**Hand-over after the customer visit: microplate lid**

A screening laboratory needs a clear, disposable lid for its 96- and 384-well plates. It must keep out dust and microbes and slow evaporation, while cultures still get air. Staff look at the wells through it. They use 1,000,000 a year and want to pay about €0.10 each, bulk packed, tooling apart.

**What it must fit**
- Plate body: 123.8 to 124.5 mm by 81.8 to 82.3 mm. Corners are R3.2, except A1, which is cut at 45° by 4.5 mm or more. The top is flat outside the well field of 108 x 72 mm.
- Next plate in the stack: hollow foot, 127.76 x 85.48 mm outside, wall 1.0 to 1.3 mm.
- Stacker shaft: 129 x 87 mm inside. A lidded plate must pass wherever the lid sits on it.
- Barcodes start 4 mm below the plate's top and must stay readable.

**What it must do**
- Add no more than 3 mm to the plate's height.
- Weigh no more than 18 g; the laboratory pays for waste by weight.
- Find its place when the robot sets it down up to 0.6 mm off.
- Come off with under 0.5 N, dry or damp. A filled plate weighs 0.7 N and nothing holds it down.
- Show at once if it is on the wrong way round.
- Carry ten filled plates, 10 N, without letting them slide.
- Survive robot fingers on its long sides: 10 N each, pads 10 mm wide.
- Arrive in stacks that neither slide nor jam.
- Let no condensate carry liquid from well to well.

**Environment**
-20 to +60 °C, humid incubators, wipes with 70% ethanol or dilute bleach. Some lots are irradiated in their bags. Single use, no steam.

**Maker**
A moulder of laboratory plastics. Its tools open in a straight line, without slides, and nobody is available to trim or assemble.

---

## What the plate and its handling ask

The plates vary by 0.7 mm in length and 0.5 mm in width, and one lid must suit them all. Three loads matter:

- 10 N of stack on the bottom lid.
- 10 N from each of two opposed robot fingers.
- Under 0.5 N to lift off, or the 0.7 N plate may come too.

The last one settles how the lid stays on. A clip that just touches the shortest plate would be strained 0.35 mm at each end by the longest. Weight alone does the job, and a low wall stops sideways movement.

| Choice | Taken | Alternative | Why it loses |
|---|---|---|---|
| Hold | Weight | Clip | Plate spread makes its force uncertain |
| Overlap on the plate | 2.1 mm | 6.5 mm | Covers the barcode, which starts at 4 mm |
| Seat | Six lugs | Continuous ledge | Closes the air path |
| Form | Moulded, 1.4 mm panel | Flat formed sheet, 0.5 mm | Buckles in the gripper at about 2 N |
| Material | Polystyrene | Polycarbonate | Denser and dearer, for strength not needed here |
| | | Acrylic | Ethanol can craze it |

## A wall that suits every plate

The outline is 127 x 85 mm at the rim, with a 1 mm skirt. Inside, at the level of the plate's top, it measures 124.96 x 82.96 mm. With the lid centred, the largest plate has 0.23 mm of play at each end and 0.33 mm at each side. The smallest has 0.58 mm all round.

Robot error of 0.6 mm exceeds the play on the largest plate. A 0.5 mm bevel therefore opens the mouth to 126 x 84 mm, which catches that plate up to 0.75 mm off lengthways. It leaves a flat rim 0.5 mm wide.

## Air in, dust out

Six lugs, 0.5 mm high, rest on the plate's flat top. Air rises between skirt and plate, turns over the edge and passes through that gap. Falling dust has no straight way in.

Two lugs stand on each long side, 99.5 mm apart, and one on each end. Each is 1 mm wide and reaches about 3.7 mm in from the skirt. The long-side tips stop 1.8 mm outside the well field, the end tips 4.8 mm.

Water beads on bare polystyrene at about 90°, so a drop 1 mm across already hangs 0.5 mm deep and can touch the plate. The ceiling therefore needs a plasma treatment, which isn't in the model yet, to let water spread as a thin film without a coating; the treatment has to be tested for carry-over between wells, for how long it lasts, and with cultures, wipes and irradiation, and adds to the price.

## One way round

The plate's cut A1 corner is the only key available. The lid's matching corner is cut 5 mm along each edge, which leaves 0.47 mm to the largest plate when centred. The straight sides touch before the cut does. A 5.5 mm cut would leave only 0.1 mm, and the corner would touch first.

Turned half round, the lid rides up on a full corner of the plate and tilts, standing about 2 mm high there. On the largest plate the overlap is about 1 mm even with the lid pushed aside. On the smallest it falls to about 0.1 mm, which is a weakness.

## Carrying the next plate

The next foot or lid stands on the flat margin of the top, so the load stays out of the window. Four corner ribs, 0.9 mm high, stop it sliding. Their outer faces span 124.5 x 82.5 mm.

Each rib has two short legs joined by a diagonal. A square corner would hit the rounded inside corner of the lid above. The diagonal clears that, and it clears that lid's cut corner by 2 mm, so all four ribs are alike.

A stiff foot puts its load near the lugs. If an end overhangs, four lugs carry 2.5 N each, at most 2 mm outside the plate's edge. Counting only a 1 mm strip of panel and lug, 1.9 mm deep: 2.5 × 2 / (1 × 1.9² / 6) = 8 MPa. Polystyrene breaks at roughly 40 MPa.

## Panel thickness, between gripper and waste bill

The fingers squeeze the panel across a clear width of 83 mm. Counting only a 40 mm strip, 1.4 mm thick, with a stiffness of 3,200 MPa, the buckling load is π² × 3,200 × 9.15 / 83² = 42 N. On the same count, 0.8 mm gives 8 N, under the 10 N grip. A 1.2 mm panel gives 26 N, but with 1 mm more skirt it would bow until the rim tipped 0.6 mm inward, past the 0.33 mm of side play on a large plate. At 1.5 mm the lid would weigh about 18.1 g, over the limit. So the panel is 1.4 mm and the skirt is kept short.

The lid holds about 16.1 cm³: 16.1 × 1.05 g/cm³ = 17 g.

Draft makes the skirt widest at its rim, so a pad may bear there, 2.6 mm below the ceiling. Over the pad's 10 mm: 10 × 2.6 / (10 × 1² / 6) = 16 MPa. That is about 40% of the strength.

## Moulding it clear, with no handwork

| Piece | Count | Material | Process | Finish |
|---|---|---|---|---|
| Lid | 1 | Medical polystyrene (PS medical) | Injection moulding | Clear, polished tool; plasma treatment of the ceiling still to be specified |

Two cavities on a 12 s cycle give 600 lids an hour, or a million in about 1,700 hours. That justifies a hardened tool with a hot runner, which leaves no sprue to trim.

- **Pull:** the tool parts flat at the rim. The skirt has 0.5° of draft inside and out, the ribs and lugs 3°. There are no undercuts.
- **Gate:** one tip feeds the middle of the top. The furthest flow is about 80 mm, and with no holes there is no weld line. The mark sits in a dimple 1.4 mm across and 0.2 mm deep. A stub taller than 0.2 mm would stand proud.
- **Sink:** the ribs are 0.7 mm wide, 50% of the panel's thickness.
- **Ejection:** a stripper ring pushes on the flat rim, so no pins mark the window.
- **Corners:** a 0.3 mm radius round the ceiling eases flow and stress. The top edge gets only 0.15 mm, because a larger radius would eat into the seat for the next lid.

Nothing is bought in.

## From machine to plate

There is no assembly. A robot takes the lids out under ionised air. They are checked for flash, specks and bow, plasma-treated on the ceiling once that step is settled, then stacked with their cut corners aligned, bagged and, for sterile lots, irradiated. In use, the lid is turned to match A1 and lowered until the lugs land.

## Check against the brief

| Target | Verdict |
|---|---|
| Fits all plates | Met as drawn: 0.23 to 0.58 mm of play a side, centred; the moulding's shrinkage and bow must stay within it |
| Shaft 129 x 87 mm | Met: shifted or skewed, the lid overhangs the foot by at most 0.34 mm a side, within 127.96 x 86.16 mm |
| Barcode clear | Met: 2.1 mm overlap |
| Adds 3 mm at most | Met: 2.8 mm over the ribs |
| 18 g at most | Met: 17 g |
| Placed 0.6 mm off | Met with a light grip: catches 0.75 mm at the tightest; at 10 N the sides catch 0.85 − 0.2 = 0.65 mm, a thin margin, to be tested |
| Lift-off under 0.5 N | Met dry with a light grip, 0.17 N; at 10 N the skirt stays 0.33 − 0.2 = 0.13 mm clear of the largest plate, centred, to be tested; damp to be tested |
| Wrong way shows | Met on large plates; to be tested on the smallest, which a firm push may force in; if it does, the lid needs a visible A1 mark as well |
| Ten plates, 10 N | Strength met, about 8 MPa; slow set to be tested |
| Stacked plates do not slide | Met: held by the ribs, with up to 0.63 mm of play |
| 10 N fingers | Strength met: 16 MPa at the skirt, and 42 N to buckle the panel; bowing tips the rim about 0.2 mm |
| Lid stacks neither slide nor jam | Shift met, 0.27 mm; free release to be tested |
| Air, dust, microbes, evaporation, condensate | Falling dust has no straight way in; air, microbes and evaporation to be tested; condensate not met on a bare ceiling, as a drop 1 mm across can already bridge 0.5 mm; carry-over under a treated one to be tested |
| View of the wells | Met when dry, though the dimple may reach the corners of the four middle wells of a 384 plate; fogging to be tested |
| Temperature, wipes, irradiation | Suited to polystyrene; to be tested on stressed lids |
| 1,000,000 a year, straight pull, no trimming | Met: about 1,700 hours on two cavities, no undercuts, no sprue |
| €0.10 | Not costed; served by polystyrene, one piece and no trimming, but the ceiling treatment adds to it; moulding, treatment and packing have to be quoted |

Three of the open points, in figures:

- A full 10 N grip on the rim, 3.3 mm below the middle of the panel, bows the panel and tips the skirt inward. Counting the same 40 mm strip, the rim moves 10 × 3.3² × 83 / (2 × 3,200 × 9.15) = 0.15 mm; the thrust, at 10 N of the 42 N that buckle the strip, raises this by a third, to 0.2 mm. That leaves 0.13 mm of the 0.33 mm of side play on the largest plate. The lid already weighs 17 g of the 18 g allowed, so there is little left for a stiffer panel; placing and lift-off are to be tested at 10 N.
- At drawn sizes, a foot with a 1 mm wall rests on both long sides, by as little as 0.09 mm, but one end can overhang the flat by 0.2 mm.
- A lid pushed fully aside on another keeps only 0.04 mm of flat seat on one side. Before release, moulding tolerance and bow have to be worked into both seats; if they use them up, the ribs must move outward, by less than 0.19 mm a side, or a foot with a 1.3 mm wall binds; beyond about 0.05 mm their root radius must shrink too, or that foot stands on it.

design.py (build123d, millimetres) builds the pieces and their assembly, and ends with product, the parts list, where each made piece names the folder of its shop programs. Its other words: order: each copy with the way it comes from, and how far; carries: the load of its use; yearly: how many are made in a year; spec: the ratings, loads, sizes and flows of such a product.

FILE: design.py
"""Low microplate lid: one moulding in clear polystyrene, which lies loose on the plate."""

from build123d import *


# Shell, sized at the skirt's rim. SBS lid in plan: 127 x 85, and inside 0.4 or more over the largest body, 124.5 x 82.3.
# That body has corners of R3.2 or more, and A1 cut by 4.5 or more
LENGTH, WIDTH = 127, 85
HEIGHT = 4  # rim to top face: the low kind of lid, so that a grip on the rim tips the skirt little
PANEL = 1.4
WALL = 1
DRAFT = 0.5  # on polished steel
CORNER_R = 4.5
KEY_CUT, KEY_R = 5, 2  # the cut corner goes over the plate's A1 corner
EDGE_R = 0.15  # small, so that the margin outside the ribs is a flat seat
ROOT_R = 0.3  # round the ceiling
LEAD_IN = 0.5  # bevel in the mouth
CEILING = HEIGHT - PANEL

# Stacking ribs: they stand inside the next lid's skirt, or an SBS plate's base that is 124.8 x 82.8 or more inside.
RIB_INSET = 1.25
RIB_WIDTH, RIB_BEND_R = 0.7, 0.25
RIB_REACH = 10.5  # along each side, from the corner that the legs point to
RIB_CUT = 6.8  # the diagonal, along each side
RIB_HEIGHT, RIB_DRAFT, RIB_ROOT_R = 0.9, 3, 0.15

# Spacer lugs: they rest on the plate's top rim, outside the wells.
LUG_WIDTH, LUG_LENGTH, LUG_R = 1, 3.7, 0.3
LUG_PITCH = 99.5
LUG_HEIGHT, LUG_DRAFT = 0.5, 3  # the height is the vent gap
SEAT = CEILING - LUG_HEIGHT  # how far the skirt goes over the plate

# Gate: a hot-runner tip feeds the middle of the top, and its mark lies sunk in a dimple.
DIMPLE_D = 1.4
DIMPLE_DEPTH = 0.2

# Use and handling
SERVICE_C = [-20, 60]
GRAMS = 17
WEIGHT = round(GRAMS * 9.81 / 1000, 2)
PLATE_WEIGHT = 0.7  # a filled plate, in N
LIFT = 10
GRIP = [0, -WIDTH / 2, HEIGHT / 2]


def make_lid():
    """The rim lies on z = 0, and the top face looks up."""
    key_corner = (LENGTH / 2, -WIDTH / 2)
    with BuildSketch() as outline:
        Rectangle(LENGTH, WIDTH)
        chamfer(outline.vertices().sort_by_distance(key_corner)[0], KEY_CUT)
        fillet(outline.vertices().sort_by_distance(key_corner)[2:], CORNER_R)
        fillet(outline.vertices().sort_by_distance(key_corner)[:2], KEY_R)

    with BuildPart() as lid:
        # Panel and skirt
        extrude(outline.sketch, HEIGHT, taper=DRAFT)
        fillet(lid.edges().group_by(Axis.Z)[-1], EDGE_R)
        with BuildSketch():
            add(outline.sketch)
            offset(amount=-WALL)
        extrude(amount=CEILING, taper=DRAFT, mode=Mode.SUBTRACT)
        rim = lid.faces().sort_by(Axis.Z)[0]
        chamfer(rim.inner_wires()[0].edges(), LEAD_IN)

        # Six spacer lugs, each running out of the middle of the skirt's wall
        with BuildSketch(Plane.XY.offset(CEILING)):
            run = LUG_LENGTH + WALL / 2
            with GridLocations(LUG_PITCH, WIDTH - WALL - run, 2, 2):
                RectangleRounded(LUG_WIDTH, run, LUG_R)
            with GridLocations(LENGTH - WALL - run, 0, 2, 1):
                RectangleRounded(run, LUG_WIDTH, LUG_R)
        extrude(amount=LUG_HEIGHT, dir=(0, 0, -1), taper=LUG_DRAFT)
        ceiling = lid.faces().sort_by(SortBy.AREA)[-2]
        fillet(ceiling.edges(), ROOT_R)

        # Four stacking ribs, each two legs and a diagonal
        with BuildSketch(Plane.XY.offset(HEIGHT)) as ribs:
            x, y = LENGTH / 2 - RIB_INSET, WIDTH / 2 - RIB_INSET
            with BuildLine():
                Polyline((x, y - RIB_REACH), (x, y - RIB_CUT), (x - RIB_CUT, y), (x - RIB_REACH, y))
                offset(amount=RIB_WIDTH, side=Side.LEFT, kind=Kind.INTERSECTION)
            make_face()
            fillet(ribs.vertices(), RIB_BEND_R)
            mirror(about=Plane.XZ)
            mirror(about=Plane.YZ)
        extrude(amount=RIB_HEIGHT, taper=RIB_DRAFT)
        top = lid.faces().sort_by(SortBy.AREA)[-1]
        fillet(top.inner_wires().edges(), RIB_ROOT_R)

        # Centre dimple
        ball_r = (DIMPLE_D**2 / 4 + DIMPLE_DEPTH**2) / (2 * DIMPLE_DEPTH)
        with Locations((0, 0, HEIGHT - DIMPLE_DEPTH + ball_r)):
            Sphere(ball_r, mode=Mode.SUBTRACT)
    return lid.part


if __name__ == "__main__":
    assembly = Compound(children=[
        Location((0, 0, 0)) * make_lid(),  # Lid-1
    ])

product = {
    "name": "Microplate lid",
    "yearly": 1000000,
    "pieces": {"Lid": {"folder": "lid", "material": "PS medical", "finish": "clear"}},
    "order": [{"put": ["Lid-1"]}],
    "carries": [{"on": ["Lid-1"], "newtons": 10}],  # a stack of filled plates, which bears on the margin alone
    "spec": {
        "size": [LENGTH, WIDTH, HEIGHT + RIB_HEIGHT],
        "grams": GRAMS,
        "mates": [["Lid-1", "SBS lid"]],
        "wetted": ["Lid-1"],  # by condensate and splashes
        "meets": ["water", "ethanol", "bleach"],  # ethanol and bleach as wipes
        "range_c": SERVICE_C,
        "celsius": SERVICE_C,
        "loads": [{"on": "Lid-1", "newtons": 10, "way": [0, 1, 0], "at": GRIP}],  # one of a gripper's two opposed fingers
        "acts": [  # heights above the seat; dry, without the cling of static or a wet film
            {"act": "lift from the stack of lids", "mate": "SBS lid", "from": 0, "to": LIFT,
             "grip": "Lid-1", "at": GRIP, "by": ["weight"], "source": "worked",
             "curve": [[0, WEIGHT], [RIB_HEIGHT, WEIGHT], [LIFT, WEIGHT]]},
            {"act": "plate lid on", "mate": "SBS plate", "from": LIFT, "to": 0,
             "grip": "Lid-1", "at": GRIP, "by": ["weight"], "source": "worked",
             "curve": [[LIFT, -WEIGHT], [SEAT, -WEIGHT], [0, -WEIGHT]]},
            {"act": "stack a plate over the ribs", "mate": "SBS plate", "from": LIFT, "to": 0,
             "hold": "Lid-1", "by": ["weight"], "source": "worked",
             "curve": [[LIFT, -PLATE_WEIGHT], [RIB_HEIGHT, -PLATE_WEIGHT], [0, -PLATE_WEIGHT]]},
            {"act": "plate lid off", "mate": "SBS plate", "from": 0, "to": LIFT,
             "grip": "Lid-1", "at": GRIP, "by": ["weight"], "source": "worked",
             "curve": [[0, WEIGHT], [SEAT, WEIGHT], [LIFT, WEIGHT]]},
        ],
    },
}
